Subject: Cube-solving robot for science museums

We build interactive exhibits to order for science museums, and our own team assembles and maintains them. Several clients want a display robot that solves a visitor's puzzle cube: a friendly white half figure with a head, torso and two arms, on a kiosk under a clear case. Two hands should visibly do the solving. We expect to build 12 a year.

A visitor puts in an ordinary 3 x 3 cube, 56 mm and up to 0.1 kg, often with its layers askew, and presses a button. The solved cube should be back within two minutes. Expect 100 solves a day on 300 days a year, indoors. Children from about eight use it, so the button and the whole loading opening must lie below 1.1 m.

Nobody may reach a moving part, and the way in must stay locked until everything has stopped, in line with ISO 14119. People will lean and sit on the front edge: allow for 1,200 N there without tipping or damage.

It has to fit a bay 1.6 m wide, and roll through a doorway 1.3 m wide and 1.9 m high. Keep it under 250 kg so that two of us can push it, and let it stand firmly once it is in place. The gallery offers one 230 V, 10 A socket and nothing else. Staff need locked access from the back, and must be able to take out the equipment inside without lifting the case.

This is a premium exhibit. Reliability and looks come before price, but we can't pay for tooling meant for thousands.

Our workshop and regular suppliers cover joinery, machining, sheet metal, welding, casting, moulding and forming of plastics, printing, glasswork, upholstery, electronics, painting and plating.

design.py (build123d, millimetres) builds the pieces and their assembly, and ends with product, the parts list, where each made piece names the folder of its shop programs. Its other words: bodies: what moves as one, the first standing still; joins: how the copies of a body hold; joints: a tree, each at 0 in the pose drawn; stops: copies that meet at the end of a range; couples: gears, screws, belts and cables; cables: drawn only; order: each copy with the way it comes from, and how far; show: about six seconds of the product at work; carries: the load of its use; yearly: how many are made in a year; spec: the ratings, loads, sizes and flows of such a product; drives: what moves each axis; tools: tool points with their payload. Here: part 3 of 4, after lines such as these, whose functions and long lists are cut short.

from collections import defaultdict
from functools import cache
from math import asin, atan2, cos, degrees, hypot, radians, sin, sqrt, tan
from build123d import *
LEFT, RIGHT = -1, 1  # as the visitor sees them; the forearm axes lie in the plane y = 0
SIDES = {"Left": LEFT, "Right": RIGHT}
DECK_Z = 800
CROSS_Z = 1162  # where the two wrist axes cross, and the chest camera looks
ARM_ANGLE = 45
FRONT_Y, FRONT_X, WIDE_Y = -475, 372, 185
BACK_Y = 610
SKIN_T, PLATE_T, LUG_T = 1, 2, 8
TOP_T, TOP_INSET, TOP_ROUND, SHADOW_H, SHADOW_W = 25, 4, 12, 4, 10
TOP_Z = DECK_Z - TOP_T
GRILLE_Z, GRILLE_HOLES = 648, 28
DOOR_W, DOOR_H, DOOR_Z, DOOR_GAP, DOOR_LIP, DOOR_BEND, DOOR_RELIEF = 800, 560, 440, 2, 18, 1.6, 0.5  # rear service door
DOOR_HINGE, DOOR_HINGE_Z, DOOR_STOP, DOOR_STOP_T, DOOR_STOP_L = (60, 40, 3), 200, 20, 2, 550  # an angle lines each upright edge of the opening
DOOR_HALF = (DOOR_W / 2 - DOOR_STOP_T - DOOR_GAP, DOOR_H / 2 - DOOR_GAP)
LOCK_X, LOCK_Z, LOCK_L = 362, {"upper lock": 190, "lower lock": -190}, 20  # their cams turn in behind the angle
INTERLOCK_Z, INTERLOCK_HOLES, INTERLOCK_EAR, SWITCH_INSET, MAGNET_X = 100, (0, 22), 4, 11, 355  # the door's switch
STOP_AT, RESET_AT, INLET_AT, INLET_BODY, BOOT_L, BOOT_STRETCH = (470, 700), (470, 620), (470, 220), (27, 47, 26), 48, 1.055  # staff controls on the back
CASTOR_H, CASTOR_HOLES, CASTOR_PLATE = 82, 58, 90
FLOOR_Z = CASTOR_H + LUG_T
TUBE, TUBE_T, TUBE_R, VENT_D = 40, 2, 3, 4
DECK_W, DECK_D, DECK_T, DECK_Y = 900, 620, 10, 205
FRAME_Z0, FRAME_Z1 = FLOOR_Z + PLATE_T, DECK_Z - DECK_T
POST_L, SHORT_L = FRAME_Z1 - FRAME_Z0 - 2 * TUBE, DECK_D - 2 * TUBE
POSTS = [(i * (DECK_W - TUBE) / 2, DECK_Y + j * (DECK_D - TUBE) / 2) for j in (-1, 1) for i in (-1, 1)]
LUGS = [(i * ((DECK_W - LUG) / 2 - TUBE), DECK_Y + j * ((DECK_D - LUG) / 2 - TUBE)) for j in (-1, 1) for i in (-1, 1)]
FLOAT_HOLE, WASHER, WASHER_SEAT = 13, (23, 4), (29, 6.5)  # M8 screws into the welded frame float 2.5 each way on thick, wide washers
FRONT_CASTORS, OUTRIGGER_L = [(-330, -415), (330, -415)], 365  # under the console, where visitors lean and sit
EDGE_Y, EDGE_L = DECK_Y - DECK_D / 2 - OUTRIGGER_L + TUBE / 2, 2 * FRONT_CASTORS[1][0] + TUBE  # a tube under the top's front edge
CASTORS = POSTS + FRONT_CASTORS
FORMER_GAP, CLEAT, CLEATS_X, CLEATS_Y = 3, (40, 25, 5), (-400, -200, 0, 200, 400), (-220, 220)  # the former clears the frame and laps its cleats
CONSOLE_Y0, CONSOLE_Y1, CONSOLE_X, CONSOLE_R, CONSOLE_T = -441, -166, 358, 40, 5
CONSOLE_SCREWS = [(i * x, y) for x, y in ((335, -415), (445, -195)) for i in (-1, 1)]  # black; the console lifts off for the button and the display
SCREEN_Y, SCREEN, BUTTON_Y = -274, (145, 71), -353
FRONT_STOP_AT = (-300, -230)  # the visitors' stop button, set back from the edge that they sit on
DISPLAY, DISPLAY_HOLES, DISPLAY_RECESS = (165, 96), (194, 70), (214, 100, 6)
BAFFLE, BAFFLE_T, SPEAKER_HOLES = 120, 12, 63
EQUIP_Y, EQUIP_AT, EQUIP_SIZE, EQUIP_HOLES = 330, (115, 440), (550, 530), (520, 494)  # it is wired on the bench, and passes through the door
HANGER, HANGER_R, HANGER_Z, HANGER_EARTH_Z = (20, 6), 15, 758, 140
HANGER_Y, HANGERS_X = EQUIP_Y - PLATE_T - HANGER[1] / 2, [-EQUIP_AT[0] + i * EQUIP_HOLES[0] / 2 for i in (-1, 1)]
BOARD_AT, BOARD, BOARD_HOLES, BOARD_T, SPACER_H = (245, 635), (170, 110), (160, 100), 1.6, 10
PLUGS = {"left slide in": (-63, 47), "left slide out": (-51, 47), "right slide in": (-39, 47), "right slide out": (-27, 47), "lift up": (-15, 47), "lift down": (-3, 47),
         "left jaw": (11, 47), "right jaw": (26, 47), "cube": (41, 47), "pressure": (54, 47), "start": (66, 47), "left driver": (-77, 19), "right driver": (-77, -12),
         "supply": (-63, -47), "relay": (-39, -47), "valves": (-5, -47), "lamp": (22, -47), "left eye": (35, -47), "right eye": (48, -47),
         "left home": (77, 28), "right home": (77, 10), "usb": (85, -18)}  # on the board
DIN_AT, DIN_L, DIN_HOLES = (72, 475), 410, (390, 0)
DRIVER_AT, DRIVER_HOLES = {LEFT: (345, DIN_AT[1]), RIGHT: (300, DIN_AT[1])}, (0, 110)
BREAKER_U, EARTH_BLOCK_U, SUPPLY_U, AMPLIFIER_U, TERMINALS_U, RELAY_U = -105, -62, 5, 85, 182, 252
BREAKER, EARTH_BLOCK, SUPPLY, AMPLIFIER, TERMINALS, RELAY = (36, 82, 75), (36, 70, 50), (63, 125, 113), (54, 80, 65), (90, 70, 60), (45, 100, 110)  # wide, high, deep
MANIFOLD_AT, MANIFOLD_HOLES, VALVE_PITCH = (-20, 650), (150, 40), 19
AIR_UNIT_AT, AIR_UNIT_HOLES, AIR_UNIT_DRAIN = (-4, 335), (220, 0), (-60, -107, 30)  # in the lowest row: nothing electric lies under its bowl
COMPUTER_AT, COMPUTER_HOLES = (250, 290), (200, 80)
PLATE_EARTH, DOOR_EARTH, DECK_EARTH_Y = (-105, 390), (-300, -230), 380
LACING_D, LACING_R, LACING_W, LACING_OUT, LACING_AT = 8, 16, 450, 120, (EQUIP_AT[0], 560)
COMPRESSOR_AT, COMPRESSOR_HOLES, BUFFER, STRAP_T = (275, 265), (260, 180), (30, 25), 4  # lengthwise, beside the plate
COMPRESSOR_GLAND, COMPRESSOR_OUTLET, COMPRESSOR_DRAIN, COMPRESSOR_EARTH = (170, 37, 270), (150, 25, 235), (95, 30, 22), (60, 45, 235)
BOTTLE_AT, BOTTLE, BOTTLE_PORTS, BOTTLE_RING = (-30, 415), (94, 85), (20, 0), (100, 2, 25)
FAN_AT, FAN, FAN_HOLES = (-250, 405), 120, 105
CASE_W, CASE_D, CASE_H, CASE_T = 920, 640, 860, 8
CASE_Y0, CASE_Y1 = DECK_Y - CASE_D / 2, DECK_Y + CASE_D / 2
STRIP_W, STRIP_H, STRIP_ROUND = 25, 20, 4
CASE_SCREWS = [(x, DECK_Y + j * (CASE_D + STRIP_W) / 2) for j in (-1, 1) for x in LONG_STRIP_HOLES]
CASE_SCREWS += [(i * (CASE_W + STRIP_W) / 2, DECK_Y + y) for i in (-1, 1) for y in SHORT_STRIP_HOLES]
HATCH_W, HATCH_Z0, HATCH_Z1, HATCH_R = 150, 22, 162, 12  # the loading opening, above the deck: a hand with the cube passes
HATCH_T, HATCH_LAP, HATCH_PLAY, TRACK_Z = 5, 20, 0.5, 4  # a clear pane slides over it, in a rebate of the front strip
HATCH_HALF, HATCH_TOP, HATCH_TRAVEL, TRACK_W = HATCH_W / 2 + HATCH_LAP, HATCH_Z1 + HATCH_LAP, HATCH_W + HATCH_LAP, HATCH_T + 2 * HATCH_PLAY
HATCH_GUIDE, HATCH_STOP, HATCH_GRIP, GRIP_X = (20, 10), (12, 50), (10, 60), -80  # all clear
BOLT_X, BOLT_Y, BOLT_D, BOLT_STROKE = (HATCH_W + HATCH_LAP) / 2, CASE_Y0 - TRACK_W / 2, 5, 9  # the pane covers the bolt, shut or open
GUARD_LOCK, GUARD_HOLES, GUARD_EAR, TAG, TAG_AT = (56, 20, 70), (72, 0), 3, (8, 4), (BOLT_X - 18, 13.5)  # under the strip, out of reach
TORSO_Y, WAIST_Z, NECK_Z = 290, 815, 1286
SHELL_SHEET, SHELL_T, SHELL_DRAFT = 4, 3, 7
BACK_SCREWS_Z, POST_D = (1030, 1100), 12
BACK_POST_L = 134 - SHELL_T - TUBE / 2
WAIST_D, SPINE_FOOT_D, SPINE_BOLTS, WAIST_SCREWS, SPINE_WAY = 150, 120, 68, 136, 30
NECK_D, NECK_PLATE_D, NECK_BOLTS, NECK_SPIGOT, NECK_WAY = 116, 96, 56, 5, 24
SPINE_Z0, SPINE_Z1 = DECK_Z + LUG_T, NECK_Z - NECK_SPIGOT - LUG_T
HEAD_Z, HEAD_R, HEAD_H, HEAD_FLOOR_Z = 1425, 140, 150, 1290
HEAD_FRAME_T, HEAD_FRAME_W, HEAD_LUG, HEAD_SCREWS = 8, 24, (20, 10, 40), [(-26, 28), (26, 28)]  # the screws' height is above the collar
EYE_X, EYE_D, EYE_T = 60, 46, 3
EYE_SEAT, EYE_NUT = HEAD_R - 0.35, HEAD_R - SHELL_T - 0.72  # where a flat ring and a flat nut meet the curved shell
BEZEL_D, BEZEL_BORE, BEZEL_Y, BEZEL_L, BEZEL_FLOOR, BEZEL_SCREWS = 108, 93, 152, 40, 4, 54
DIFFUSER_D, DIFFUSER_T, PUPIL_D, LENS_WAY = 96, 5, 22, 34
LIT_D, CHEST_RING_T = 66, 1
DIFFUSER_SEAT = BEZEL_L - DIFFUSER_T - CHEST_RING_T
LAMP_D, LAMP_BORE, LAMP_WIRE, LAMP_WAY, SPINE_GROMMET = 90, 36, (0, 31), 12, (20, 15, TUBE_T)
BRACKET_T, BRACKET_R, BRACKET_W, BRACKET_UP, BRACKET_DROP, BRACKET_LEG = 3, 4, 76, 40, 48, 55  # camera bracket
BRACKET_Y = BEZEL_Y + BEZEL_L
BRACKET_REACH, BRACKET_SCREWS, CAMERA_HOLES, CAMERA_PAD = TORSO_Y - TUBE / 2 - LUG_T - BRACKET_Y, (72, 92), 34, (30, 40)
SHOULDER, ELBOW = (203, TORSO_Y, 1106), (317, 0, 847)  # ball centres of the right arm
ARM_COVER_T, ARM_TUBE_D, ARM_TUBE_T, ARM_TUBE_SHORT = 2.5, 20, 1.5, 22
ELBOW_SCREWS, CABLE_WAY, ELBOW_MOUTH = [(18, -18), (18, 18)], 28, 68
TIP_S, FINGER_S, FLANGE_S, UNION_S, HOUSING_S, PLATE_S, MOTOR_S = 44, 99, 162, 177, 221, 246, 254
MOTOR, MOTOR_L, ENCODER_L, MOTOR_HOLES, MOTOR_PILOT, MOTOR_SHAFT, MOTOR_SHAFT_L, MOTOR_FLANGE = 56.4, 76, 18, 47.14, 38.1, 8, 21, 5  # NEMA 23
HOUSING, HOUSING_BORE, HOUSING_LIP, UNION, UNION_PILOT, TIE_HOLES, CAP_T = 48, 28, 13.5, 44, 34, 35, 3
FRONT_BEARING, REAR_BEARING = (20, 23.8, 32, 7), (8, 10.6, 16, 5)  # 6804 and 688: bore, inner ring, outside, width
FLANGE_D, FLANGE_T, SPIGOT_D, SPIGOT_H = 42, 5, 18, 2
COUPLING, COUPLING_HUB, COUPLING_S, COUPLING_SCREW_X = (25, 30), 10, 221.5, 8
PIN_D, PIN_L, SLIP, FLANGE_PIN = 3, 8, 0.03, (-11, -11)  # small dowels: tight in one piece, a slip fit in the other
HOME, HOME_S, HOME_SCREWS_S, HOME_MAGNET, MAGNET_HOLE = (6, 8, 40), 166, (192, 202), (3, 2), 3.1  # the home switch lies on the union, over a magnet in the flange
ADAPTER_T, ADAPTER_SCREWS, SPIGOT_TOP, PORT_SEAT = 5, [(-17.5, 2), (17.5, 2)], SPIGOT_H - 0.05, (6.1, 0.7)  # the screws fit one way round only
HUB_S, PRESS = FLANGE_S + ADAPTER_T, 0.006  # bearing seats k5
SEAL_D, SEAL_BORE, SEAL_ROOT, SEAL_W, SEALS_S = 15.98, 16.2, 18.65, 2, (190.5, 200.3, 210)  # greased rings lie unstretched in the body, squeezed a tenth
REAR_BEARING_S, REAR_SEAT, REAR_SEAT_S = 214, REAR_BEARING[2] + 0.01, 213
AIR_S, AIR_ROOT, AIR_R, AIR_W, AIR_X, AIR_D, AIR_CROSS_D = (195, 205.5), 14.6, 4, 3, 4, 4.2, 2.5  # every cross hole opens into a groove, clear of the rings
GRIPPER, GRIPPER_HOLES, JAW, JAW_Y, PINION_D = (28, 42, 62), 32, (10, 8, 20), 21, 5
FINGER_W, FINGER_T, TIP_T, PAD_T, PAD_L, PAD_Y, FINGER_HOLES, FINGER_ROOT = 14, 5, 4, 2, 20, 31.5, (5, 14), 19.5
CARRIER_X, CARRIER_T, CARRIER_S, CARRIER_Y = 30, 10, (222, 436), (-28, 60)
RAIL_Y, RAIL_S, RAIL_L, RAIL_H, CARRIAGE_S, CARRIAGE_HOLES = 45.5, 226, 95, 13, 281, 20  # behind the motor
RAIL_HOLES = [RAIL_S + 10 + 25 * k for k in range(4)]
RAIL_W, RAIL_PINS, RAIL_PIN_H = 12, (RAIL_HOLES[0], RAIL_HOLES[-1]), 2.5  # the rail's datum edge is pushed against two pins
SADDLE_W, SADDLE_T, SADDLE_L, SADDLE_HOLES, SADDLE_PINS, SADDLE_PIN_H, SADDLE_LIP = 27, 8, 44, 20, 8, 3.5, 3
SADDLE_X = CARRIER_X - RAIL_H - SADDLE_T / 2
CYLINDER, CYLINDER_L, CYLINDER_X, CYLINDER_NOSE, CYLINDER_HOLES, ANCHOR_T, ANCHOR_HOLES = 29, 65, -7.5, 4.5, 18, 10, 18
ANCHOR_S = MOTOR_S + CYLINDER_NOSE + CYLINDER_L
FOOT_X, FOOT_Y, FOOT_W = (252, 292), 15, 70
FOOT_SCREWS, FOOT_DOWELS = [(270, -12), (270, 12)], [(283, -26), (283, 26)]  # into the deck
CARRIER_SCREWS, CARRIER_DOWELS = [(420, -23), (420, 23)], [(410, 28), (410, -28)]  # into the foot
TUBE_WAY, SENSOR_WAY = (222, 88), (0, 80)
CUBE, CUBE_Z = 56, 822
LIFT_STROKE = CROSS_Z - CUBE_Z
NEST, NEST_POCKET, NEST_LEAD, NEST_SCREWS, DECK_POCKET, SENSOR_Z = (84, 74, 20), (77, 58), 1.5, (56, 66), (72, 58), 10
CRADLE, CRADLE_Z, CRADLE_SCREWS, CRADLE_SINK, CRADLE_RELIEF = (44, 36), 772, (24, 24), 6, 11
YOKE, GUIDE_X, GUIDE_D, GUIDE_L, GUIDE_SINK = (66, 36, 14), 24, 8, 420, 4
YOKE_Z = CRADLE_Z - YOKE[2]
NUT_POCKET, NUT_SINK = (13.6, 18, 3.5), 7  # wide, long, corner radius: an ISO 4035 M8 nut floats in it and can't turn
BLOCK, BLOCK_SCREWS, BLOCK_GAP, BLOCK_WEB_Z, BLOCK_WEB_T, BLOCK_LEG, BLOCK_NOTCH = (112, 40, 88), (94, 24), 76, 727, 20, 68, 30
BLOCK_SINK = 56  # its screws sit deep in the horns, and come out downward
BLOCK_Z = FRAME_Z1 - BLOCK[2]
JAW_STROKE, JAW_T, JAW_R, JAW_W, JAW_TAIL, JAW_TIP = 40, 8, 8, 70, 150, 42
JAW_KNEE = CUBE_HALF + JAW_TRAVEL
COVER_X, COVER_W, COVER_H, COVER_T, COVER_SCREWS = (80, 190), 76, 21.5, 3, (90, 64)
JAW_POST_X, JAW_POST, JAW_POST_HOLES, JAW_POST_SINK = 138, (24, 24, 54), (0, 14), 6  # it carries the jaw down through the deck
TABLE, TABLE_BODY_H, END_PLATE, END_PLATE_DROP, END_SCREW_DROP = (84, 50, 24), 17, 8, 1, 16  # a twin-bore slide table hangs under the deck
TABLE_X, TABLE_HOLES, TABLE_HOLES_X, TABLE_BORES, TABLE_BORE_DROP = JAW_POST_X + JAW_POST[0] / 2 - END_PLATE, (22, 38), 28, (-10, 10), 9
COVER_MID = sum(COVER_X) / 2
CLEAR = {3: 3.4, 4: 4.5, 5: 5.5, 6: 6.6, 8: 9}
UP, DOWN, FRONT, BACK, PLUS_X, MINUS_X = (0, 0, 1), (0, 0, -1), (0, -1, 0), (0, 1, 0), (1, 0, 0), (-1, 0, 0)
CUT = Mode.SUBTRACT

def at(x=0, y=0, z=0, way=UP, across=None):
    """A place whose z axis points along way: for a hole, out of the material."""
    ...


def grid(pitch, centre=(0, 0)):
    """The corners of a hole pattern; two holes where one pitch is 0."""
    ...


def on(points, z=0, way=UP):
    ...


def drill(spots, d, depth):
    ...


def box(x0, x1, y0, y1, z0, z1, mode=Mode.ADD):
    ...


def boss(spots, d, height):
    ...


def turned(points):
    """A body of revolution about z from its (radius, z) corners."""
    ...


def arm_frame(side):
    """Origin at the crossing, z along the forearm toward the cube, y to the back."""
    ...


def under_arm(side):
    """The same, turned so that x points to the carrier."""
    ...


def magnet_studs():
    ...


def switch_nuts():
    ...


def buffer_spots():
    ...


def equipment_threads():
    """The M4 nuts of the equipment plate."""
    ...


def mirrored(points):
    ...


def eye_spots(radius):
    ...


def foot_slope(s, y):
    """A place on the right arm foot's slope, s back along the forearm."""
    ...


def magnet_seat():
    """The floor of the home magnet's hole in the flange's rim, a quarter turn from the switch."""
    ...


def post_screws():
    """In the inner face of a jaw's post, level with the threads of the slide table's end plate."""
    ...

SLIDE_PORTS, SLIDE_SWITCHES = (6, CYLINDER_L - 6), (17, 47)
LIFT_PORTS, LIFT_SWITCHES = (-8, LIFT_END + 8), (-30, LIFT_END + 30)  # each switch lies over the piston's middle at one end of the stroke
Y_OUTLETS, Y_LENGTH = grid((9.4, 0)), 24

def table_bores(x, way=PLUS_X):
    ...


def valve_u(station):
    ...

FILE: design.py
def make_compressor():
    """Motor and two heads on a receiver, whose straps stand on four rubber buffers."""
    feet, low = grid(COMPRESSOR_HOLES), BUFFER[1]
    with BuildPart() as compressor:
        with Locations((0, 0, 135)):
            Cylinder(95, 400, rotation=(0, 90, 0))
        fillet(compressor.edges().filter_by(GeomType.CIRCLE), 55)
        for x in {x for x, _ in feet}:
            box(x - 15, x + 15, -105, 105, low, low + STRAP_T)
            box(x - 15, x + 15, -50, 50, low, 60)
        drill(on(feet, low + STRAP_T), CLEAR[8], STRAP_T)
        box(-90, 90, -45, 45, 210, 245)
        drill([at(*COMPRESSOR_EARTH, BACK)], 4, 8)
        boss([at(-125, 0, 295, PLUS_X)], 120, 250)
        for x in (-85, 85):
            box(x - 36, x + 36, -40, 40, 300, 400)
        box(135, 185, -25, 25, 200, 290)  # pressure switch and outlet
        boss([at(*COMPRESSOR_GLAND, FRONT)], 16, 14)
        drill([at(*COMPRESSOR_GLAND, BACK)], 7.2, 12)
        x, y, z = COMPRESSOR_DRAIN  # drain cock
        boss([at(x, 0, z - 8)], 16, 30)
        boss([at(x, y, z, FRONT)], 12, y)
    return compressor.part


def make_buffer():
    """A rubber bobbin, tapped below and with a stud above."""
    d, high = BUFFER
    with BuildPart() as buffer:
        add(turned([(0, 0), (d / 2, 0), (d / 2, high), (4, high), (4, high + 15), (3, high + 16), (0, high + 16)]))
        drill([at(way=DOWN)], 8, 12)
    return buffer.part


def make_bottle():
    r, high = BOTTLE[0] / 2, BOTTLE[1]
    with BuildPart() as bottle:
        add(turned([(0, 0), (r - 4, 0), (r, 4), (r, high - 20), (25, high - 12), (25, high), (0, high)]))
        add(turned([(0, 1), (r - 4, 1), (r - 1, 4), (r - 1, high - 21), (23, high - 13), (23, high - 2), (0, high - 2)]), mode=CUT)
        drill(on(grid(BOTTLE_PORTS), high), 6.2, 2)
        drill([at(0, 14, high)], 4, 2)  # vent
    return bottle.part


# ---------------------------------------------------------------- Where each copy stands, what holds it, and when it goes in

places, bodies, joins, fasteners = defaultdict(list), defaultdict(list, frame=[]), [], {}
SCREW_STANDARDS = {"Cap": "ISO4762 M", "Countersunk": "ISO10642 M", "Button": "ISO7380 M", "Set": "ISO4026 M", "Tapping": "TAPPING "}  # threadlocker on the forearms, lift and compressor


def place(piece, *spots, body="frame"):
    """Enters copies of a piece, and gives their names."""
    names = [f"{piece}-{len(places[piece]) + k + 1}" for k in range(len(spots))]
    places[piece] += spots
    bodies[body] += names
    return names


def join(how, first, second):
    joins.extend([a, b, how] for a in first for b in second)


def point(frame, x=0, y=0, z=0):
    return [round(v, 3) for v in (frame * Pos(x, y, z)).position]


def heading(frame, way=UP):
    return [round(v, 5) for v in (frame * Pos(*way)).position - frame.position]


def put(names, way=UP, travel=100):
    return {"put": names, "from": list(way), "travel": travel}


def put_by(names, *path):
    return {"put": names, "path": [list(move) for move in path]}


def group(name, steps):
    return {"group": name, "steps": steps}


def way_in(names, way, travel, then):
    """A straight step, or one with further moves where the place is shut in."""
    return put_by(names, [round(travel * v, 2) for v in way], *then) if then else put(names, way, travel)


def screw(head, m, length, frame, spots, body="frame", then=(), **more):
    """Enters screws at the spots of a frame, and gives their step."""
    piece = f"{head} screw {'' if head == 'Tapping' else 'M'}{m}x{length}"
    fasteners[piece] = {"bought": f"{SCREW_STANDARDS[head]}{m}x{length}", **more}
    return way_in(place(piece, *[frame * spot for spot in spots], body=body), heading(frame * spots[0]), length + 5, then)


def fitted(piece, spots, host, how=None, travel=30, body="frame", then=()):
    """Enters parts that go in along their own axis, and gives their step."""
    names = place(piece, *spots, body=body)
    if how:
        join(how, names, host)
    return way_in(names, heading(spots[0]), travel, then)


def panel_mount(piece, spot, thickness, then=()):
    """A 22 mm lamp or button from the front, and its nut from behind."""
    return [fitted(piece, [spot], None, travel=55), fitted("Panel nut", [spot * at(z=-thickness, way=DOWN)], None, travel=55, then=then)]


WORLD, DECK = Location(), Pos(0, 0, DECK_Z)
EQUIP = at(0, EQUIP_Y, 0, BACK, MINUS_X)
DOOR = at(0, BACK_Y, DOOR_Z, FRONT)
DOOR_PIN = (-DOOR_HALF[0] - DOOR_GAP / 2, BACK_Y + DOOR_HINGE[2], DOOR_Z)
LOCKS = {name: at(LOCK_X, BACK_Y, DOOR_Z + z, BACK) for name, z in LOCK_Z.items()}
SWITCH = at(DOOR_W / 2 - SWITCH_INSET, BACK_Y - DOOR_STOP, DOOR_Z + INTERLOCK_Z, FRONT, MINUS_X)
COMPRESSOR = Pos(*COMPRESSOR_AT, FRAME_Z0) * Rot(0, 0, 90)
CASE_FRONT = at(0, CASE_Y0 + CASE_T, DECK_Z, FRONT)
GUARD = Pos(BOLT_X, BOLT_Y, TOP_Z)
EARTHS = {"plate": EQUIP * Pos(*PLATE_EARTH) * Rot(0, 0, 90), "deck": at(0, DECK_EARTH_Y, FRAME_Z1, DOWN, MINUS_X), "compressor": COMPRESSOR * at(*COMPRESSOR_EARTH, BACK),
          **{name: at(x, HANGER_Y + HANGER[1] / 2, HANGER_EARTH_Z, BACK, way) for name, x, way in zip(("door", "frame"), HANGERS_X, (PLUS_X, MINUS_X))}}  # each terminal points along x
CHEST = at(0, BRACKET_Y, CROSS_Z, FRONT)
HEAD = Pos(0, TORSO_Y, HEAD_Z)
FACE = HEAD * Rot(0, 0, 180)


def on_plate(spot, z=0):
    return EQUIP * Pos(*spot, z)


def valve_port(station, port):
    return on_plate(MANIFOLD_AT) * Pos(valve_u(station), (-6, 14)[port], 63)


def clinch(m, spots, host):
    return fitted(f"Clinch nut M{m}", spots, host, "press", 20)


def earth_point(spot, length, then=()):
    """A ring terminal under a lock washer and a screw of its own, on metal that is masked from the coat."""
    return [fitted("Earth terminal", [spot], None, then=then), fitted("Lock washer", [spot * Pos(0, 0, 0.8)], None, then=then), screw("Button", 4, length, spot, [at(z=1.7)], then=then)]


def floating_screws(frame, points, z=0):
    """M8 screws on large washers, in holes that take up the welded frame's error."""
    return [fitted("Large washer", [frame * spot for spot in on(points, z)], None), screw("Button", 8, 16, frame, on(points, z + WASHER[1]))]

def weld_kiosk():
    floor = place("Floor", Pos(0, 0, FLOOR_Z))
    steps = [put(floor), clinch(4, on(grid(FAN_HOLES, FAN_AT), FLOOR_Z, DOWN), floor)]
    pads, ring = place("Castor plate", *on(CASTORS, CASTOR_H)), place("Bottle ring", Pos(*BOTTLE_AT, FRAME_Z0))
    join("weld", pads + ring, floor)
    steps += [put(pads, DOWN), put(ring)]
    posts = place("Frame post", *[Pos(x, y, FRAME_Z0 + TUBE) * Rot(0, 0, 0 if x < 0 else 180) for x, y in POSTS])
    for z in (FRAME_Z0 + TUBE / 2, FRAME_Z1 - TUBE / 2):
        long = place("Long rail", *[at(-DECK_W / 2, y, z, PLUS_X) for _, y in POSTS[::2]])
        short = place("Short rail", *[at(x, DECK_Y - SHORT_L / 2, z, BACK, PLUS_X if x < 0 else MINUS_X) for x, _ in POSTS[:2]])
        join("weld", long, short)
        join("weld", long[:1], posts[:2])
        join("weld", long[1:], posts[2:])
        steps += [put(long), put(short)]
        if z < DECK_Z / 2:
            outriggers = place("Outrigger", *[at(x, DECK_Y - DECK_D / 2, z, FRONT) for x, _ in FRONT_CASTORS])
            join("weld", long + short + outriggers, floor)
            join("weld", outriggers, long[:1])
            steps += [put(outriggers), put(posts)]
    hangers = place("Hanger", *[Pos(x, HANGER_Y, FRAME_Z0) for x in HANGERS_X])
    join("weld", hangers, floor + long[:1])
    lugs = place("Deck lug", *on(LUGS, FRAME_Z1 - LUG_T))
    for k, lug in enumerate(lugs):
        join("weld", [lug], [long[k // 2], short[k % 2]])
    former, cleats, cleat_z = place("Former", Pos(0, 0, TOP_Z - PLATE_T)), [], TOP_Z - PLATE_T - CLEAT[2] / 2
    for way, long_rail, short_rail in zip((-1, 1), long, short):
        on_long = place("Cleat", *[Pos(x, DECK_Y + way * (DECK_D + CLEAT[1]) / 2, cleat_z) for x in CLEATS_X])
        on_short = place("Cleat", *[Pos(way * (DECK_W + CLEAT[1]) / 2, DECK_Y + y, cleat_z) * Rot(0, 0, 90) for y in CLEATS_Y])
        join("weld", on_long, [long_rail])
        join("weld", on_short, [short_rail])
        cleats += on_long + on_short
    join("weld", cleats, former)
    edge_posts = place("Edge post", *[Pos(x, EDGE_Y, FRAME_Z0 + TUBE) * Rot(0, 0, 0 if x < 0 else 180) for x, _ in FRONT_CASTORS])
    edge_rail = place("Edge rail", at(-EDGE_L / 2, EDGE_Y, TOP_Z - PLATE_T - TUBE / 2, PLUS_X))
    for post, outrigger in zip(edge_posts, outriggers):
        join("weld", [post], [outrigger])
    join("weld", edge_rail, edge_posts + former)
    nuts = [clinch(5, on(CASE_SCREWS + CONSOLE_SCREWS, TOP_Z - PLATE_T, DOWN), former), clinch(4, on(grid(GUARD_HOLES, (BOLT_X, BOLT_Y)), TOP_Z), former)]
    front, rear = place("Front skin", WORLD), place("Rear skin", WORLD)
    join("weld", front + rear, floor + former)  # stitched from inside, but from above along the edge rail, which bars the way
    join("weld", front, rear)
    jambs = [at(side * DOOR_W / 2, BACK_Y - DOOR_STOP, DOOR_Z, (0, 0, side), BACK) for side in (RIGHT, LEFT)]
    stops = place("Door stop", *jambs)
    join("weld", stops, rear)
    hinges = [at(DOOR_PIN[0], BACK_Y, DOOR_Z + way * DOOR_HINGE_Z, BACK) for way in (-1, 1)]
    fixed, moving = place("Door hinge fixed leaf", *hinges), place("Door hinge moving leaf", *hinges, body="door")
    door = place("Door", DOOR, body="door")
    join("weld", fixed, rear)
    join("weld", moving, door)
    studs = place("Earth stud", DOOR * Pos(*DOOR_EARTH), body="door") + place("Door stud", *[DOOR * spot for spot in on(magnet_studs())], body="door")
    join("press", studs, door)
    return steps + [put(hangers), put(lugs), put(cleats), put(edge_posts), put(edge_rail), group("former", [put(former), *nuts]), put(["@former"]), put(front, FRONT, 700), put(rear, UP, 800),
                    group("door stop", [put(stops[:1]), clinch(4, [jambs[0] * spot for spot in switch_nuts()], stops[:1])]), put(["@door stop"], BACK), put(stops[1:], BACK),
                    group("door", [put(door), put(studs, BACK, 20)]), put(["@door"], BACK), put(fixed[:1] + moving[:1], BACK), put(fixed[1:] + moving[1:], BACK)]


def build_plate():
    """The controls and valves, fitted to their plate on the bench."""
    plate, bar, board = place("Equipment plate", EQUIP), place("Lacing bar", on_plate(LACING_AT)), on_plate(BOARD_AT)
    join("weld", plate, bar)
    steps = [put(plate), *[clinch(m, [EQUIP * spot for spot in on(points, -PLATE_T, DOWN)], plate) for m, points in ((4, equipment_threads()), (3, grid(BOARD_HOLES, BOARD_AT)))], put(bar, BACK)]
    rail = place("DIN rail", on_plate(DIN_AT))
    steps += [put(rail, BACK), screw("Button", 4, 6, on_plate(DIN_AT), on(grid(DIN_HOLES), 1))]
    for piece, u in (("Safety relay", RELAY_U), ("Terminal row", TERMINALS_U), ("Amplifier", AMPLIFIER_U), ("Supply", SUPPLY_U), ("Earth block", EARTH_BLOCK_U), ("Breaker", BREAKER_U)):
        unit = place(piece, on_plate((u, DIN_AT[1])))
        join("clamp", unit, rail)
        steps.append(put(unit, PLUS_X, DIN_L + 50))
    for piece, spot, holes, t, length in (*[("Stepper driver", DRIVER_AT[side], DRIVER_HOLES, 3, 8) for side in (LEFT, RIGHT)], ("Computer", COMPUTER_AT, COMPUTER_HOLES, 2, 6),
                                          ("Air unit", AIR_UNIT_AT, AIR_UNIT_HOLES, 3, 8), ("Valve manifold", MANIFOLD_AT, MANIFOLD_HOLES, 24, 30)):
        steps += [put(place(piece, on_plate(spot)), BACK, 130), screw("Button", 4, length, on_plate(spot), on(grid(holes), t))]
    return group("plate", steps + [
        fitted("Y connector", [valve_port(4, port) for port in (0, 1)], ["Valve manifold-1"], "press", 15),  # the port's collet grips it
        *earth_point(EARTHS["plate"], 6), fitted("Standoff", [board * spot for spot in on(grid(BOARD_HOLES))], None), put(place("IO board", board * Pos(0, 0, SPACER_H)), BACK, 130),
        screw("Button", 3, 6, board, on(grid(BOARD_HOLES), SPACER_H + BOARD_T))])


def equip_kiosk():
    """Everything inside goes in through the open top; the plate and the compressor also come out through the door."""
    corner, behind = [(-100, 0, 0), (0, -200, 0), (0, 0, 700)], [(0, -200, 0), (0, 0, 700)]
    steps = []
    for x, y in CASTORS:
        steps += [put(place("Castor", Pos(x, y, CASTOR_H) * Rot(0, 0, (0 if x < 0 else 180) if (x, y) in POSTS else 90)), DOWN),
                  screw("Cap", 6, 10, Pos(x, y, CASTOR_H - 4), on(grid(CASTOR_HOLES), 0, DOWN))]
    speaker = at(0, FRONT_Y + SKIN_T, GRILLE_Z, BACK)
    baffle = place("Baffle", speaker)
    join("glue", baffle, ["Front skin-1"])
    steps += [group("speaker", [put(baffle), put(place("Speaker", speaker * Pos(0, 0, BAFFLE_T)), BACK), screw("Tapping", 3.5, 9.5, speaker, on(grid(SPEAKER_HOLES), BAFFLE_T + 1.5))]),
              put_by(["@speaker"], (0, 120, 0), (0, 0, 300))]
    inlet = at(INLET_AT[0], BACK_Y, INLET_AT[1], BACK, MINUS_X)
    steps += [fitted("Mains inlet", [inlet], None, travel=40), screw("Countersunk", 3, 10, inlet, on(grid((40, 0)), 3)),
              fitted("Nut M3", [inlet * spot for spot in on(grid((40, 0)), -SKIN_T, DOWN)], None, travel=40, then=corner),
              fitted("Inlet boot", [inlet * at(z=-SKIN_T, way=DOWN)], ["Mains inlet-1"], "press", then=corner),
              *panel_mount("Stop button", at(STOP_AT[0], BACK_Y, STOP_AT[1], BACK), SKIN_T, corner), *panel_mount("Push button", at(RESET_AT[0], BACK_Y, RESET_AT[1], BACK), SKIN_T, corner)]
    for name, lock in LOCKS.items():
        steps += [fitted("Lock barrel", [lock], None, body="door"), fitted("Lock nut", [lock * at(z=-SKIN_T, way=DOWN)], None, body="door", then=behind), put_by(place("Lock cam", lock, body=name), *behind)]
    for piece, z in (("Earth terminal", 0), ("Lock washer", 0.8), ("Nut M4", 1.7)):
        steps.append(fitted(piece, [DOOR * Pos(*DOOR_EARTH, SKIN_T + z) * Rot(0, 0, 90)], None, body="door", then=behind))
    steps += [put_by(place("Interlock magnet", DOOR * Pos(MAGNET_X, INTERLOCK_Z, SKIN_T), body="door"), *behind),
              fitted("Nut M4", [DOOR * spot for spot in on(magnet_studs(), SKIN_T + INTERLOCK_EAR)], None, body="door", then=behind),
              put_by(place("Interlock switch", SWITCH), *behind), screw("Button", 4, 10, SWITCH, on(grid(INTERLOCK_HOLES), INTERLOCK_EAR), then=behind),
              *earth_point(EARTHS["door"], 8), *earth_point(EARTHS["frame"], 8),
              put(place("Fan", Pos(*FAN_AT, FRAME_Z0)), UP, 800), screw("Button", 4, 30, Pos(*FAN_AT, FRAME_Z0), on(grid(FAN_HOLES), 25)),
              put(place("Buffer", *on(buffer_spots(), FRAME_Z0))), screw("Cap", 8, 12, WORLD, on(buffer_spots(), FLOOR_Z, DOWN)),
              group("compressor", [put(place("Compressor", COMPRESSOR)), *earth_point(EARTHS["compressor"], 8)]), put_by(["@compressor"], (0, 0, 30), (0, -50, 0), (0, 0, 700))]
    for x, y in buffer_spots():
        steps.append(fitted("Nut M8", on([(x, y)], FRAME_Z0 + BUFFER[1] + STRAP_T), None, travel=15, then=[(18 if x > COMPRESSOR_AT[0] else -18, 0, 0), (0, 0, 700)]))
    bottle = place("Drain bottle", Pos(*BOTTLE_AT, FRAME_Z0))
    join("rests", bottle, ["Floor-1"])
    return steps + [put(bottle, UP, 800), build_plate(), put_by(["@plate"], (0, 10, 0), (0, 0, 700)), *floating_screws(EQUIP, grid(EQUIP_HOLES, EQUIP_AT))]


def fit_top():
    """All but the guard lock is screwed from above; the lock also comes out through the door."""
    screen, aside = Pos(0, SCREEN_Y, TOP_Z), [(0, 100, 0), (0, 0, 700)]  # aside: under the front rail
    return [put_by(place("Guard lock", GUARD) + place("Guard bolt", GUARD, body="bolt"), (0, 0, -100), *aside),
            screw("Button", 4, 8, GUARD, on(grid(GUARD_HOLES), -PLATE_T - GUARD_EAR, DOWN), then=[(0, 0, -50), *aside]),
            put(place("Top surround", Pos(0, 0, TOP_Z))), put(place("Display", screen) + place("Display glass", screen)),
            screw("Tapping", 4.2, 16, screen, on(grid(DISPLAY_HOLES), TOP_T - DISPLAY_RECESS[2] + 2)),
            group("console", [put(place("Console", DECK)), *panel_mount("Push button", Pos(0, BUTTON_Y, DECK_Z + CONSOLE_T), CONSOLE_T),
                              *panel_mount("Stop button", Pos(*FRONT_STOP_AT, DECK_Z + CONSOLE_T), CONSOLE_T)]), put(["@console"]),
            screw("Button", 5, 35, DECK, on(CONSOLE_SCREWS, CONSOLE_T), finish="blackened steel")]


def build_lift():
    """The lift and the nest over it."""
    yoke, nose, web = Pos(0, 0, YOKE_Z), Pos(0, 0, BLOCK_WEB_Z), BLOCK_WEB_Z + BLOCK_WEB_T
    guides = grid((2 * GUIDE_X, 0))
    block, cylinder = place("Lift block", Pos(0, 0, BLOCK_Z)), place("Lift cylinder", nose)
    switches, bands = (place(piece, *[nose * Pos(0, 0, z) * Rot(0, 0, 180) for z in LIFT_SWITCHES]) for piece in ("Band switch", "Switch band"))
    for switch, band in zip(switches, bands):
        join("clamp", [band], cylinder + [switch])
    head = group("yoke", [put(place("Yoke", yoke, body="lift")), put(place("Guide rod", *on(guides, YOKE_Z + GUIDE_SINK), body="lift"), DOWN, 20),
                          screw("Cap", 4, 12, yoke, on(guides, YOKE[2] - 4.5), "lift"), put(place("Thin nut M8", Pos(0, 0, CRADLE_Z - NUT_SINK) * Rot(0, 0, 90), body="lift")),
                          put(place("Cradle", Pos(0, 0, CRADLE_Z), body="lift")), screw("Cap", 4, 16, yoke, on(grid(CRADLE_SCREWS), CRADLE_SINK, DOWN), "lift")])
    lift = group("lift", [put(block), fitted("Bush", on(guides, web), block, "press", 60), fitted("Bush", on(guides, BLOCK_Z, DOWN), block, "press"),
                          put(cylinder + place("Lift rod", nose, body="lift"), DOWN), screw("Set", 5, 8, nose, [at(0, -19, BLOCK_WEB_T / 2, FRONT)]), put(switches, FRONT), {"put": bands, "in_place": "opened"},
                          fitted("Flow control G1/8", [nose * at(0, 12.5, z, BACK, DOWN) for z in LIFT_PORTS], None),
                          put(place("Thin nut M8", Pos(0, 0, YOKE_Z - 4), body="lift"), UP, 60), head, put(["@yoke"], UP, GUIDE_L + 40)])
    return [lift, put(["@lift"], DOWN), screw("Cap", 5, 16, nose, on(grid(BLOCK_SCREWS), BLOCK_SINK, DOWN), then=[(0, 0, -60)]),
            group("nest", [put(place("Nest", DECK)), fitted("Cube sensor", [DECK * at(0, NEST[1] / 2, SENSOR_Z, BACK)], None)]), put(["@nest"]),
            screw("Cap", 3, 16, DECK, on(grid(NEST_SCREWS), -DECK_T, DOWN))]


def jaw_frame(side):
    return DECK * Rot(0, 0, 0 if side == RIGHT else 180)


def table_frame(side):
    return jaw_frame(side) * Pos(TABLE_X, 0, -DECK_T)


def build_squaring_jaw(name, side):
    frame, body = jaw_frame(side), f"{name.lower()} jaw"
    mid, table, post = frame * Pos(COVER_MID, 0, 0), table_frame(side), frame * Pos(JAW_POST_X, 0, CUBE_Z - DECK_Z)
    return [group(f"{body} slide", [put(place("Jaw slide", table) + place("Jaw table", table, body=body)), fitted("Push fitting", [table * spot for spot in table_bores(TABLE[0])], None),
                                    put(place("Jaw post", post, body=body), heading(frame, MINUS_X)), screw("Cap", 4, 16, post, [spot * Pos(0, 0, -JAW_POST_SINK) for spot in post_screws()], body)]),
            put([f"@{body} slide"], DOWN), screw("Cap", 4, 16, table, on(grid(TABLE_HOLES, (TABLE_HOLES_X, 0)), DECK_T)),
            put(place("Jaw cover", mid)), screw("Cap", 3, 16, mid, on(grid(COVER_SCREWS), -DECK_T, DOWN)),
            put(place("Squaring jaw", frame * Pos(JAW_KNEE, 0, CUBE_Z - DECK_Z), body=body)), screw("Button", 4, 16, post, on(grid(JAW_POST_HOLES), JAW_T), body, finish="blackened steel")]


def build_wrist(name, side):
    """From the shaft back to the motor; then the hand goes on."""
    arm, slide, wrist = arm_frame(side), f"{name.lower()} slide", f"{name.lower()} wrist"
    back = lambda s, frame=arm: frame * Pos(0, 0, -s)
    out, rear = heading(arm), heading(arm, DOWN)
    flange, hub, union, hand = back(FLANGE_S), back(HUB_S), back(UNION_S), f"{name.lower()} hand"
    port_seals = lambda face: put(place("Port seal", *[face * Pos(x, 0, SPIGOT_H - 0.375) for x in (-AIR_X, AIR_X)], body=wrist), out, 10)
    shaft = place("Wrist shaft", hub, body=wrist)
    gripper, fingers = place("Gripper", flange, body=wrist), []
    for turn, finger_body in ((180, f"{name.lower()} front finger"), (0, f"{name.lower()} rear finger")):
        root = back(FINGER_S) * Rot(0, 0, turn)
        gripper += place("Gripper jaw", flange * Rot(0, 0, turn), body=finger_body)
        finger, pad = place("Finger", root, body=finger_body), place("Finger pad", root * Pos(0, PAD_Y + PAD_T + TIP_T / 2, FINGER_S - TIP_S - PAD_T - TIP_T / 2), body=finger_body)
        join("glue", pad, finger)
        fingers += [put(finger, heading(root, BACK), 30), screw("Cap", 3, 12, root, [at(0, JAW_Y + FINGER_T, z, BACK) for z in FINGER_HOLES], finger_body), put(pad, out, 30)]
    gripper += place("Gripper pinion", flange, body=f"{name.lower()} pinion")
    bearings = []
    for piece, s in (("Front bearing", UNION_S + FRONT_BEARING[3]), ("Rear bearing", REAR_BEARING_S + REAR_BEARING[3])):
        bearings.append(place(f"{piece} inner ring", back(s), body=wrist) + place(f"{piece} outer ring", back(s), body=slide))
        join("press", bearings[-1][:1], shaft)
    coupling, rotor = place("Coupling", back(COUPLING_S), body=wrist), place("Motor rotor", back(MOTOR_S), body=wrist)
    join("clamp", coupling, shaft + rotor)
    motor, home = back(MOTOR_S, under_arm(side)), under_arm(side) * Pos(-UNION / 2, 0, -HOME_S)
    return group(wrist, [
        put(shaft), fitted("Small dowel", [hub * Pos(*FLANGE_PIN, -FLANGE_T)], shaft, "press", body=wrist), fitted("Home magnet", [hub * magnet_seat()], shaft, "glue", body=wrist),
        put(place("Bearing cap", union, body=slide), rear, 80), put(bearings[0], rear, 80),
        put(place("Circlip", back(UNION_S + FRONT_BEARING[3] + 1.2), body=wrist), rear, 70),
        group(f"{name.lower()} union", [put(place("Union body", union, body=slide)), put(place("Union seal", *[back(s) for s in SEALS_S], body=slide), out, 50)]),
        put([f"@{name.lower()} union"], rear, 80), screw("Countersunk", 3, 8, union, on(grid(TIE_HOLES), CAP_T), slide), put(bearings[1], rear, 40),
        fitted("Push fitting", [arm * at(0, UNION / 2, -s, BACK) for s in AIR_S], None, body=slide),
        put(place("Home switch", home, body=slide), heading(home, MINUS_X), 20), screw("Cap", 3, 12, home, [at(-HOME[0], 0, HOME_S - s, MINUS_X) for s in HOME_SCREWS_S], slide),
        put(place("Coupling housing", back(PLATE_S), body=slide), rear, 40), put(place(f"{name} motor plate", back(MOTOR_S), body=slide), rear, 20),
        screw("Countersunk", 4, 40, back(MOTOR_S), on(grid(TIE_HOLES), 0, DOWN), slide),
        group(f"{name.lower()} motor", [put(place("Motor", motor, body=slide) + place("Motor encoder", motor, body=slide) + rotor), put(coupling, out, 30)]),
        put([f"@{name.lower()} motor"], rear, 50), screw("Cap", 5, 12, motor, on(grid(MOTOR_HOLES), -MOTOR_FLANGE, DOWN), slide),
        group(hand, [put(place("Gripper adapter", flange, body=wrist)), port_seals(flange), put(gripper, out, 30),
                     screw("Countersunk", 4, 12, flange, on(grid((0, GRIPPER_HOLES)), -ADAPTER_T, DOWN), wrist), *fingers]),
        port_seals(hub), put([f"@{hand}"], out, 30), screw("Cap", 3, 10, flange, on(ADAPTER_SCREWS), wrist)])


def cylinder_frame(side):
    """At the slide cylinder's rear face, with its ports toward the back."""
    return arm_frame(side) * Pos(-side * CYLINDER_X, RAIL_Y, -ANCHOR_S)


def build_forearm(name, side):
    arm, slide = arm_frame(side), f"{name.lower()} slide"
    track = arm * Pos(0, RAIL_Y, 0) * Rot(0, 0, 0 if side == LEFT else 180)  # x points to the carrier
    out, above = heading(arm), heading(track, MINUS_X)
    foot_at = jaw_frame(side) * Pos(FOOT_X[0], side * FOOT_Y, 0)
    foot = place("Arm foot", foot_at)
    carrier = place(f"{name} carrier", at(*point(arm, -side * CARRIER_X, 0, -CARRIER_S[1]), above, out))
    rail, carriage = place("Rail", track * Pos(CARRIER_X, 0, -RAIL_S - RAIL_L / 2)), place("Carriage", track * Pos(CARRIER_X, 0, -CARRIAGE_S), body=slide)
    anchor, barrel = track * Pos(0, 0, -ANCHOR_S), cylinder_frame(side)
    cylinder = place("Slide cylinder", barrel)
    switches = place("Groove switch", *[barrel * Pos(side * (CYLINDER / 2 - 1.5), 0, z) for z in SLIDE_SWITCHES])
    join("clamp", switches, cylinder)
    drive = group(f"{slide} cylinder", [
        put(cylinder + place("Slide rod", barrel, body=slide)), put(switches[:1], out, 70), put(switches[1:], out, 40),
        fitted("Flow control M5", [barrel * at(0, CYLINDER / 2, z, BACK, (-side, 0, 0)) for z in SLIDE_PORTS], None),
        put(place("Anchor", anchor), heading(arm, DOWN), 20), screw("Cap", 4, 12, anchor, on(grid(CYLINDER_HOLES, (CYLINDER_X, 0)), 4.5 - ANCHOR_T, DOWN))])
    plate, saddle_at = track * Pos(0, 0, -PLATE_S), track * Pos(SADDLE_X, 0, -MOTOR_S)
    saddle = place("Saddle", saddle_at, body=slide)
    forearm = group(f"{name.lower()} forearm", [
        put(foot), fitted("Dowel", [foot_at * foot_slope(s, y) * Pos(0, 0, -7.5) for s, y in CARRIER_DOWELS], foot, "press"),
        fitted("Dowel", [foot_at * at(x - FOOT_X[0], y, 7.5, DOWN) for x, y in FOOT_DOWELS], foot, "press"),
        put(carrier, above, 30), screw("Cap", 6, 16, foot_at, [foot_slope(s, y) * Pos(0, 0, CARRIER_T - 6) for s, y in CARRIER_SCREWS]),
        fitted("Small dowel", [track * at(CARRIER_X + PIN_L - RAIL_PIN_H, -(RAIL_W + PIN_D) / 2, -s, MINUS_X) for s in RAIL_PINS], carrier, "press"),
        put(rail, above, 30), screw("Cap", 3, 10, track, [at(CARRIER_X - 3.5, 0, -s, MINUS_X) for s in RAIL_HOLES]), put(carriage, out, 100),
        group(f"{name.lower()} saddle", [put(saddle), fitted("Small dowel", [saddle_at * spot for spot in on(grid((0, SADDLE_PINS)), SADDLE_PIN_H - PIN_L)], saddle, "press", body=slide)]),
        put([f"@{name.lower()} saddle"], above, 30),
        screw("Cap", 3, 8, track, [at(SADDLE_X - SADDLE_T / 2 + 3, y, z, MINUS_X) for y, z in grid(CARRIAGE_HOLES, (0, -CARRIAGE_S))], slide),
        drive, put([f"@{slide} cylinder"], above, 60), screw("Countersunk", 4, 20, anchor, [at(CARRIER_X + CARRIER_T, y, -ANCHOR_T / 2, PLUS_X) for _, y in grid((0, ANCHOR_HOLES))]),
        build_wrist(name, side), way_in([f"@{name.lower()} wrist"], out, 5, [[round(100 * v, 2) for v in above]]),
        screw("Cap", 4, 16, plate, on(grid((0, SADDLE_HOLES), (SADDLE_X, 0)) + [(CYLINDER_X, 0)]), slide)])
    return [forearm, put([f"@{name.lower()} forearm"]), screw("Cap", 6, 20, DECK, on([(side * x, FOOT_Y + y) for x, y in FOOT_SCREWS], -DECK_T, DOWN))]


def inserts(spots, host):
    return fitted("Heat insert", spots, host, "press", 15)  # knurled, and melted in


def build_figure():
    base, rear_face = Pos(0, TORSO_Y, DECK_Z), TORSO_Y + TUBE / 2
    foot, spine, neck = place("Spine foot", base), place("Spine", Pos(0, TORSO_Y, SPINE_Z0)), place("Neck plate", Pos(0, TORSO_Y, SPINE_Z1))
    stubs = place("Shoulder stub", *[at(side * TUBE / 2, TORSO_Y, SHOULDER[2], (side, 0, 0)) for side in (LEFT, RIGHT)])
    posts = place("Back post", *[at(0, rear_face, z, BACK) for z in BACK_SCREWS_Z])
    pad = place("Camera pad", at(0, TORSO_Y - TUBE / 2, CROSS_Z - sum(BRACKET_SCREWS) / 2, FRONT))
    join("weld", spine, foot + neck + stubs + posts + pad)
    collar = place("Waist collar", base)
    front, bezel, diffuser = place("Torso front", Pos(0, TORSO_Y, WAIST_Z) * Rot(0, 0, 180)), place("Bezel", CHEST), place("Diffuser", CHEST * Pos(0, 0, DIFFUSER_SEAT))
    ring = place("Chest ring", CHEST * Pos(0, 0, BEZEL_L - CHEST_RING_T))
    join("glue", bezel, front)
    join("glue", ring, diffuser)
    face, mask, skull = place("Head front", FACE), place("Mask", FACE), place("Head frame", HEAD * at(0, HEAD_FRAME_T / 2, 0, FRONT))
    join("glue", face, mask + skull)
    eyes = [step for spot in eye_spots(EYE_SEAT) for step in (fitted("Eye ring", [FACE * spot], None), *panel_mount("Eye lamp", FACE * spot * Pos(0, 0, EYE_T), EYE_T + EYE_SEAT - EYE_NUT))]
    lens, lugs = CHEST * Pos(0, 0, -BRACKET_T), [at(x, TORSO_Y, HEAD_FLOOR_Z + z, BACK) for x, z in HEAD_SCREWS]
    return [
        group("waist", [put(collar), inserts([base * spot for spot in on(grid((WAIST_SCREWS, 0)), 0, DOWN)], collar)]), put(["@waist"]),
        screw("Cap", 4, 16, base, on(grid((WAIST_SCREWS, 0)), -DECK_T, DOWN)),
        group("spine", [put(foot), put(spine), put(neck), put(stubs[:1], MINUS_X), put(stubs[1:], PLUS_X), put(posts, BACK), put(pad, FRONT),
                        fitted("Spine grommet", [at(0, TORSO_Y - TUBE / 2, CROSS_Z, FRONT)], spine, "snap")]), put(["@spine"]), screw("Cap", 8, 20, base, on(grid(SPINE_BOLTS), LUG_T), then=[(0, 0, 30), (0, 400, 0)]),
        group("camera", [put(place("Camera bracket", CHEST)), fitted("Lamp bush", [CHEST * at(*LAMP_WIRE, -BRACKET_T, DOWN)], ["Camera bracket-1"], "press"),
                         put(place("Camera", CHEST * Pos(0, 0, -BRACKET_T)), BACK, 30), screw("Countersunk", 3, 8, CHEST, on(grid(CAMERA_HOLES))),
                         put(place("Lens", lens) + place("Lens glass", lens), FRONT, 30)]), put(["@camera"], FRONT),
        screw("Cap", 4, 10, CHEST, on([(0, -drop) for drop in BRACKET_SCREWS], BRACKET_T - BRACKET_REACH)),
        group("chest", [put(front), put(bezel, FRONT)]), put(["@chest"], FRONT, 200),
        fitted("Spacer", [CHEST * spot for spot in on(grid(BEZEL_SCREWS), BEZEL_FLOOR)], None, travel=50), put(place("Lamp board", CHEST * Pos(0, 0, BEZEL_FLOOR + SPACER_H)), FRONT, 50),
        screw("Button", 3, 20, CHEST, on(grid(BEZEL_SCREWS), BEZEL_FLOOR + SPACER_H + BOARD_T)), group("diffuser", [put(diffuser), put(ring, FRONT, 20)]), put(["@diffuser"], FRONT, 20),
        screw("Set", 3, 6, CHEST, [at(0, DIFFUSER_D / 2 + 6, DIFFUSER_SEAT + DIFFUSER_T / 2, BACK)]),
        put(place("Torso back", Pos(0, TORSO_Y, WAIST_Z)), BACK, 200), screw("Button", 4, 12, WORLD, [at(0, rear_face + BACK_POST_L + SHELL_T, z, BACK) for z in BACK_SCREWS_Z]),
        put(place("Neck collar", Pos(0, TORSO_Y, NECK_Z))), screw("Cap", 5, 16, Pos(0, TORSO_Y, HEAD_FLOOR_Z), on(grid(NECK_BOLTS))),
        group("head frame", [put(skull), inserts([spot * Pos(0, 0, HEAD_FRAME_T / 2) for spot in lugs], skull), put(place("Head post", HEAD * at(0, HEAD_FRAME_T / 2, 0, BACK)), BACK),
                             screw("Cap", 4, 16, HEAD, [at(0, -HEAD_FRAME_T / 2, 0, FRONT)])]),
        group("face", [put(face), put(mask, FRONT, 50), *eyes, put(["@head frame"], BACK)]), put(["@face"], UP, 100),
        screw("Cap", 4, 16, WORLD, [spot * Pos(0, 0, HEAD_FRAME_T / 2 + HEAD_LUG[1]) for spot in lugs]),
        put(place("Head back", HEAD), BACK, 200), screw("Button", 4, 12, HEAD, [at(0, HEAD_R - SHELL_DRAFT, 0, BACK)])]


def build_upper_arm(name, side):
    top, low = (Vector(side * x, y, z) for x, y, z in (SHOULDER, ELBOW))
    line = at(*top, low - top)
    shoulder, elbow = place(f"{name} shoulder", Pos(top)), place(f"{name} elbow", Pos(low))
    tube, cover = place("Arm tube", line * Pos(0, 0, ARM_TUBE_SHORT)), place("Arm cover", line)
    join("glue", tube, shoulder + elbow + cover)
    feet = [(low.X + side * x, y) for x, y in ELBOW_SCREWS]
    return [group(f"{name.lower()} upper arm", [put(shoulder), put(tube, heading(line), 60), put(cover, heading(line), 400), put(elbow, heading(line), 60), inserts(on(feet, DECK_Z, DOWN), elbow)]),
            put([f"@{name.lower()} upper arm"], (side, 0, 0), 250), screw("Cap", 4, 16, DECK, on(feet, -DECK_T, DOWN))]

def build_case():
    front, back = place("Case front", CASE_FRONT), place("Case back", at(0, CASE_Y1, DECK_Z, FRONT))
    sides = place("Case side", *[at(x, DECK_Y, DECK_Z, PLUS_X) for x in (-CASE_W / 2, CASE_W / 2 - CASE_T)])
    roof = place("Case roof", Pos(0, CASE_Y0, DECK_Z + CASE_H))
    long = place("Front strip", Pos(0, CASE_Y0 - STRIP_W / 2, DECK_Z)) + place("Long strip", Pos(0, CASE_Y1 + STRIP_W / 2, DECK_Z) * Rot(0, 0, 180))
    short = place("Short strip", *[Pos(way * (CASE_W + STRIP_W) / 2, DECK_Y, DECK_Z) * Rot(0, 0, 90 * way) for way in (-1, 1)])
    join("glue", front + back, sides + roof)  # solvent cement
    join("glue", sides, roof)
    for strip, panel in zip(long + short, front + back + sides):
        join("glue", [strip], [panel])
    outside, middle = CASE_FRONT * Pos(0, 0, CASE_T), (HATCH_Z0 + HATCH_Z1) / 2
    pane = outside * Pos(0, 0, HATCH_PLAY)
    hatch, tag = place("Hatch", pane, body="hatch"), place("Hatch tag", pane * Pos(*TAG_AT, (HATCH_T - TAG[1]) / 2), body="hatch")
    grip = place("Hatch grip", pane * Pos(GRIP_X, middle - HATCH_GRIP[1] / 2, HATCH_T), body="hatch")
    guide = place("Hatch guide", at(HATCH_TRAVEL / 2, CASE_Y0, DECK_Z + HATCH_TOP + HATCH_PLAY, BACK, MINUS_X))
    reach = HATCH_HALF + HATCH_STOP[0] / 2
    stops = place("Hatch stop", *[outside * Pos(x, middle - HATCH_STOP[1] / 2, 0) for x in (-reach, HATCH_TRAVEL + reach)])
    join("glue", guide + stops, front)
    join("glue", grip + tag, hatch)  # the tag is potted in
    return [group("case", [put(roof), put(front + back, DOWN), put(sides, DOWN, 900), put(long, DOWN), put(short, DOWN),
                           group("hatch", [put(hatch), put(tag, FRONT, 20), put(grip, FRONT, 20)]), put_by(["@hatch"], (0, 0, 20), (0, -50, 0)), put(guide, FRONT, 30), put(stops, FRONT, 30)]),
            put(["@case"], UP, 900), screw("Button", 5, 50, DECK, on(CASE_SCREWS[:4], STRIP_H), then=[(0, -30, 0), (0, 0, 900)]), screw("Button", 5, 50, DECK, on(CASE_SCREWS[4:], STRIP_H))]


CUBE_AT = Pos(0, 0, -LIFT_STROKE) * arm_frame(LEFT)
order = weld_kiosk() + equip_kiosk() + fit_top()
deck_steps = [put(place("Deck", DECK)), fitted("Deck bush", on(mirrored([ELBOW[:2], TUBE_WAY]), FRAME_Z1, DOWN), ["Deck-1"], "press"),
              *earth_point(EARTHS["deck"], 10), *build_figure(), *build_lift()]
for side_name, side_sign in SIDES.items():
    deck_steps += build_squaring_jaw(side_name, side_sign) + build_forearm(side_name, side_sign) + build_upper_arm(side_name, side_sign)
order += [group("deck", deck_steps), put(["@deck"], UP, 520), *floating_screws(DECK, LUGS, -WASHER_SEAT[1]),
          put(place("Cube", CUBE_AT, body="cube") + place("Cube layer", CUBE_AT, body="cube layer"), UP, 120), *build_case()]


BLACK_LEAD, GREY_LEAD, EARTH_LEAD, AIR_TUBE = "black rubber", "grey rubber", "#4a9a2a rubber", "#d8dce8 plastic"
TRUNK_Z, LOOM_Y = LACING_AT[1] - 12, EQUIP_Y + LACING_OUT + 8  # the loom hangs from the lacing bar; its ties and plugs are not drawn
lanes = ((TRUNK_Z + 6 * (k % 3 - 1), LOOM_Y + 6 * (k // 3)) for k in range(99))


def lead(d, finish, *corners, body="frame", carried=0):
    """A cable through the corners, each rounded to five diameters where there is room. Its first points may be carried by a moving body."""
    corners = [Vector(c) for c in corners]
    ways = [(b - a).normalized() for a, b in zip(corners, corners[1:])]
    halves = [0, *(tan(radians(a.get_angle(b)) / 2) for a, b in zip(ways, ways[1:])), 0]
    room = [(b - a).length / max(p + q, 0.01) for a, b, p, q in zip(corners, corners[1:], halves, halves[1:])]
    points = [(corners[0], ways[0])]
    for k in range(1, len(ways)):
        cut = halves[k] * min(5 * d, room[k - 1], room[k])
        points += [(corners[k] - ways[k - 1] * cut, ways[k - 1]), (corners[k] + ways[k] * cut, ways[k])]
    points.append((corners[-1], ways[-1]))
    points = [p for p, before in zip(points, [None, *points]) if not before or (p[0] - before[0]).length > 0.5]
    return {"d": d, "finish": finish, "through": [[body if k < carried else "frame", [round(v, 2) for v in p], [round(v, 4) for v in way]] for k, (p, way) in enumerate(points)]}


def terminal(spot, u=0, v=0, high=0):
    return Vector(point(on_plate(spot), u, v, high))


def din(u, size, k, row):
    """Terminal k of a device on the rail, in its upper (1) or lower (-1) row."""
    wide, high, deep = size
    return terminal((u, DIN_AT[1]), 9 * k - wide / 2 + 4.5, row * (high / 2 - 7), deep - 18)


def plug(name):
    return terminal(BOARD_AT, *PLUGS[name], SPACER_H + BOARD_T)


def driver(side, v):
    return terminal(DRIVER_AT[side], 8, v, 85)


def valve(station, port):
    return valve_port(station, port).position


def computer(u):
    return terminal(COMPUTER_AT, u, 45, 48)


def jumper(a, b, y=LOOM_Y):
    """Corners from one terminal straight across to another."""
    return a, (a.X, y, a.Z), (b.X, y, b.Z), b


def loom(a, b):
    """Corners from one terminal along the trunk to another."""
    z, y = next(lanes)
    return a, (a.X, y, a.Z), (a.X, y, z), (b.X, y, z), (b.X, y, b.Z), b


def arrive(x, y, z, end):
    """Corners from a place under the deck, over the plate's upper edge between the hangers, and down into a terminal."""
    over = min(max(end.X, HANGERS_X[0] + 25), HANGERS_X[1] - 25)
    front = end.Y + 35 if end.Z > LACING_AT[1] else LOOM_Y + 18
    return (x, y, z), (over, EQUIP_Y - 45, z), (over, front, z), (end.X, front, end.Z), end


def lug(name, beyond=0):
    """The end of an earth terminal's barrel, or a place in line with it."""
    return Vector(point(EARTHS[name], 18 + beyond, 0, 2.5))


def on_arm(side, s, y, down=0):
    """So far back along a forearm, behind its axis, and toward its carrier."""
    return Vector(point(arm_frame(side), -side * down, y, -s))


def arm_cables(name, side):
    hand, (way_x, way_y), n = name.lower(), (side * TUBE_WAY[0], TUBE_WAY[1]), (side + 1) // 2
    slide, found = f"{hand} slide", []
    for y, v, low in ((-5, 40, 680), (5, 8, 690)):  # motor and encoder: they slide in the elbow, and hang slack under the deck
        gland, x = MOTOR_S + MOTOR_L + ENCODER_L + 3, side * ELBOW[0]
        bend = ELBOW[0] / cos(radians(ARM_ANGLE)) + 21
        found.append(lead(5, BLACK_LEAD, on_arm(side, gland, y, 20), on_arm(side, bend, y, 21), (x, y, 745), (x, 110, low), *arrive(x, 190, low + 50, driver(side, v)), body=slide, carried=1))
    for k, s in enumerate(AIR_S):  # gripper tubes: the free loop takes the slide's stroke
        x, y = way_x + 5 * (2 * k - 1), way_y + 6
        found.append(lead(4, AIR_TUBE, on_arm(side, s, UNION / 2 + 3), on_arm(side, s, 62), on_arm(side, s - 12, 66, 72 - 5 * k), on_arm(side, 300, 70, 72 - 5 * k), on_arm(side, 365, 76 + 5 * k, 40),
                          (x, y, 822), *arrive(x, y, 734 - 6 * k, valve(n, k)), body=slide, carried=4))
    s, top = HOME_S + HOME[2], -(UNION + HOME[0]) / 2  # the home switch's lead is tied to that loop
    found.append(lead(2.5, GREY_LEAD, on_arm(side, s, 0, top), on_arm(side, s + 9, 0, top), on_arm(side, s + 9, 66, top), on_arm(side, s - 8, 70, 63), on_arm(side, 300, 74, 63), on_arm(side, 365, 86, 40),
                      (way_x, way_y + 2.5, 822), *arrive(way_x, way_y + 2.5, 740, plug(f"{hand} home")), body=slide, carried=6))
    for k, z in enumerate(SLIDE_PORTS):  # slide tubes and switch leads, tied behind the carrier
        x, y, down = way_x + 5 * (2 * k - 1), way_y - 1, 31 + 5 * k
        port = lambda d: on_arm(side, ANCHOR_S - z, RAIL_Y + CYLINDER / 2 + 9.5, d)
        found.append(lead(4, AIR_TUBE, port(CYLINDER_X + 17), port(down), on_arm(side, 378, 69.5, down), (x, y, 822), *arrive(x, y, 722 - 6 * k, valve(2 + n, k))))
    for k, (z, state) in enumerate(zip(SLIDE_SWITCHES, ("in", "out"))):
        x, y, s, top = way_x + 3 * (2 * k - 1), way_y - 8, ANCHOR_S - z, CYLINDER_X - CYLINDER / 2
        found.append(lead(2.5, GREY_LEAD, on_arm(side, s, RAIL_Y, top - 0.5), on_arm(side, s, RAIL_Y, top - 9), on_arm(side, s, 75, top - 9), on_arm(side, s, 75, 32 + 3 * k),
                          on_arm(side, 380, 75, 32 + 3 * k), (x, y, 820), *arrive(x, y, 748 - 4 * k, plug(f"{hand} slide {state}"))))
    start = Vector(point(table_frame(side), TABLE[0], 0, -TABLE_BORE_DROP))
    found.append(lead(3, GREY_LEAD, start, start + (side * 25, 0, 0), *arrive(start.X + side * 25, 0, 742, plug(f"{hand} jaw"))))
    found.append(lead(4, GREY_LEAD, *jumper(plug(f"{hand} driver"), driver(side, -10), LOOM_Y + 6 * n)))
    found.append(lead(4, GREY_LEAD, *jumper(din(RELAY_U, RELAY, n, 1), driver(side, -26), LOOM_Y + 6 * n)))  # safe torque off
    found.append(lead(5, GREY_LEAD, *jumper(din(TERMINALS_U, TERMINALS, 8 + n, -1), driver(side, -42), LOOM_Y + 12 + 6 * n)))
    return found


def jaw_tubes():
    """Both squaring jaws work from one valve, through a Y connector in each outlet."""
    found = []
    for side in (LEFT, RIGHT):
        for k, port in enumerate(table_bores(TABLE[0] + 16)):
            start, end = (table_frame(side) * port).position, Vector(point(valve_port(4, k), *Y_OUTLETS[side == LEFT], Y_LENGTH))
            turn = start + (side * 14, 0, 0)
            found.append(lead(4, AIR_TUBE, start, turn, *arrive(turn.X, turn.Y, 722 - 6 * k, end)))
    return found


def figure_cables():
    lens_z, lamp = CROSS_Z - 3, Vector(point(CHEST, *LAMP_WIRE, BEZEL_FLOOR + SPACER_H))
    found = [lead(4.5, BLACK_LEAD, (0, BRACKET_Y + BRACKET_T + 36, lens_z), (0, TORSO_Y, lens_z), *arrive(0, TORSO_Y, 725, computer(-72))),
             lead(3, GREY_LEAD, lamp, (0, 243, lamp.Z), (0, 243, CROSS_Z + 5), (0, TORSO_Y - 8, CROSS_Z + 5), *arrive(0, TORSO_Y - 8, 732, plug("lamp")))]
    for (name, side), spot in zip(SIDES.items(), eye_spots(EYE_SEAT + EYE_T - 30)[::-1]):
        x, y = side * 6, TORSO_Y + 6
        found.append(lead(4, GREY_LEAD, point(FACE * spot), point(FACE * spot, z=-60), (x, TORSO_Y - 25, HEAD_FLOOR_Z + 22), (x, y, HEAD_FLOOR_Z + 6), *arrive(x, y, 742 + 3 * side, plug(f"{name.lower()} eye"))))
    return found


def console_lead(d, x, *corners):
    """From the console, with slack to lift it, past the lift to a terminal."""
    *start, end = corners
    return lead(d, BLACK_LEAD, *start, (x, -200, 600), *arrive(x, -60, 714, end))
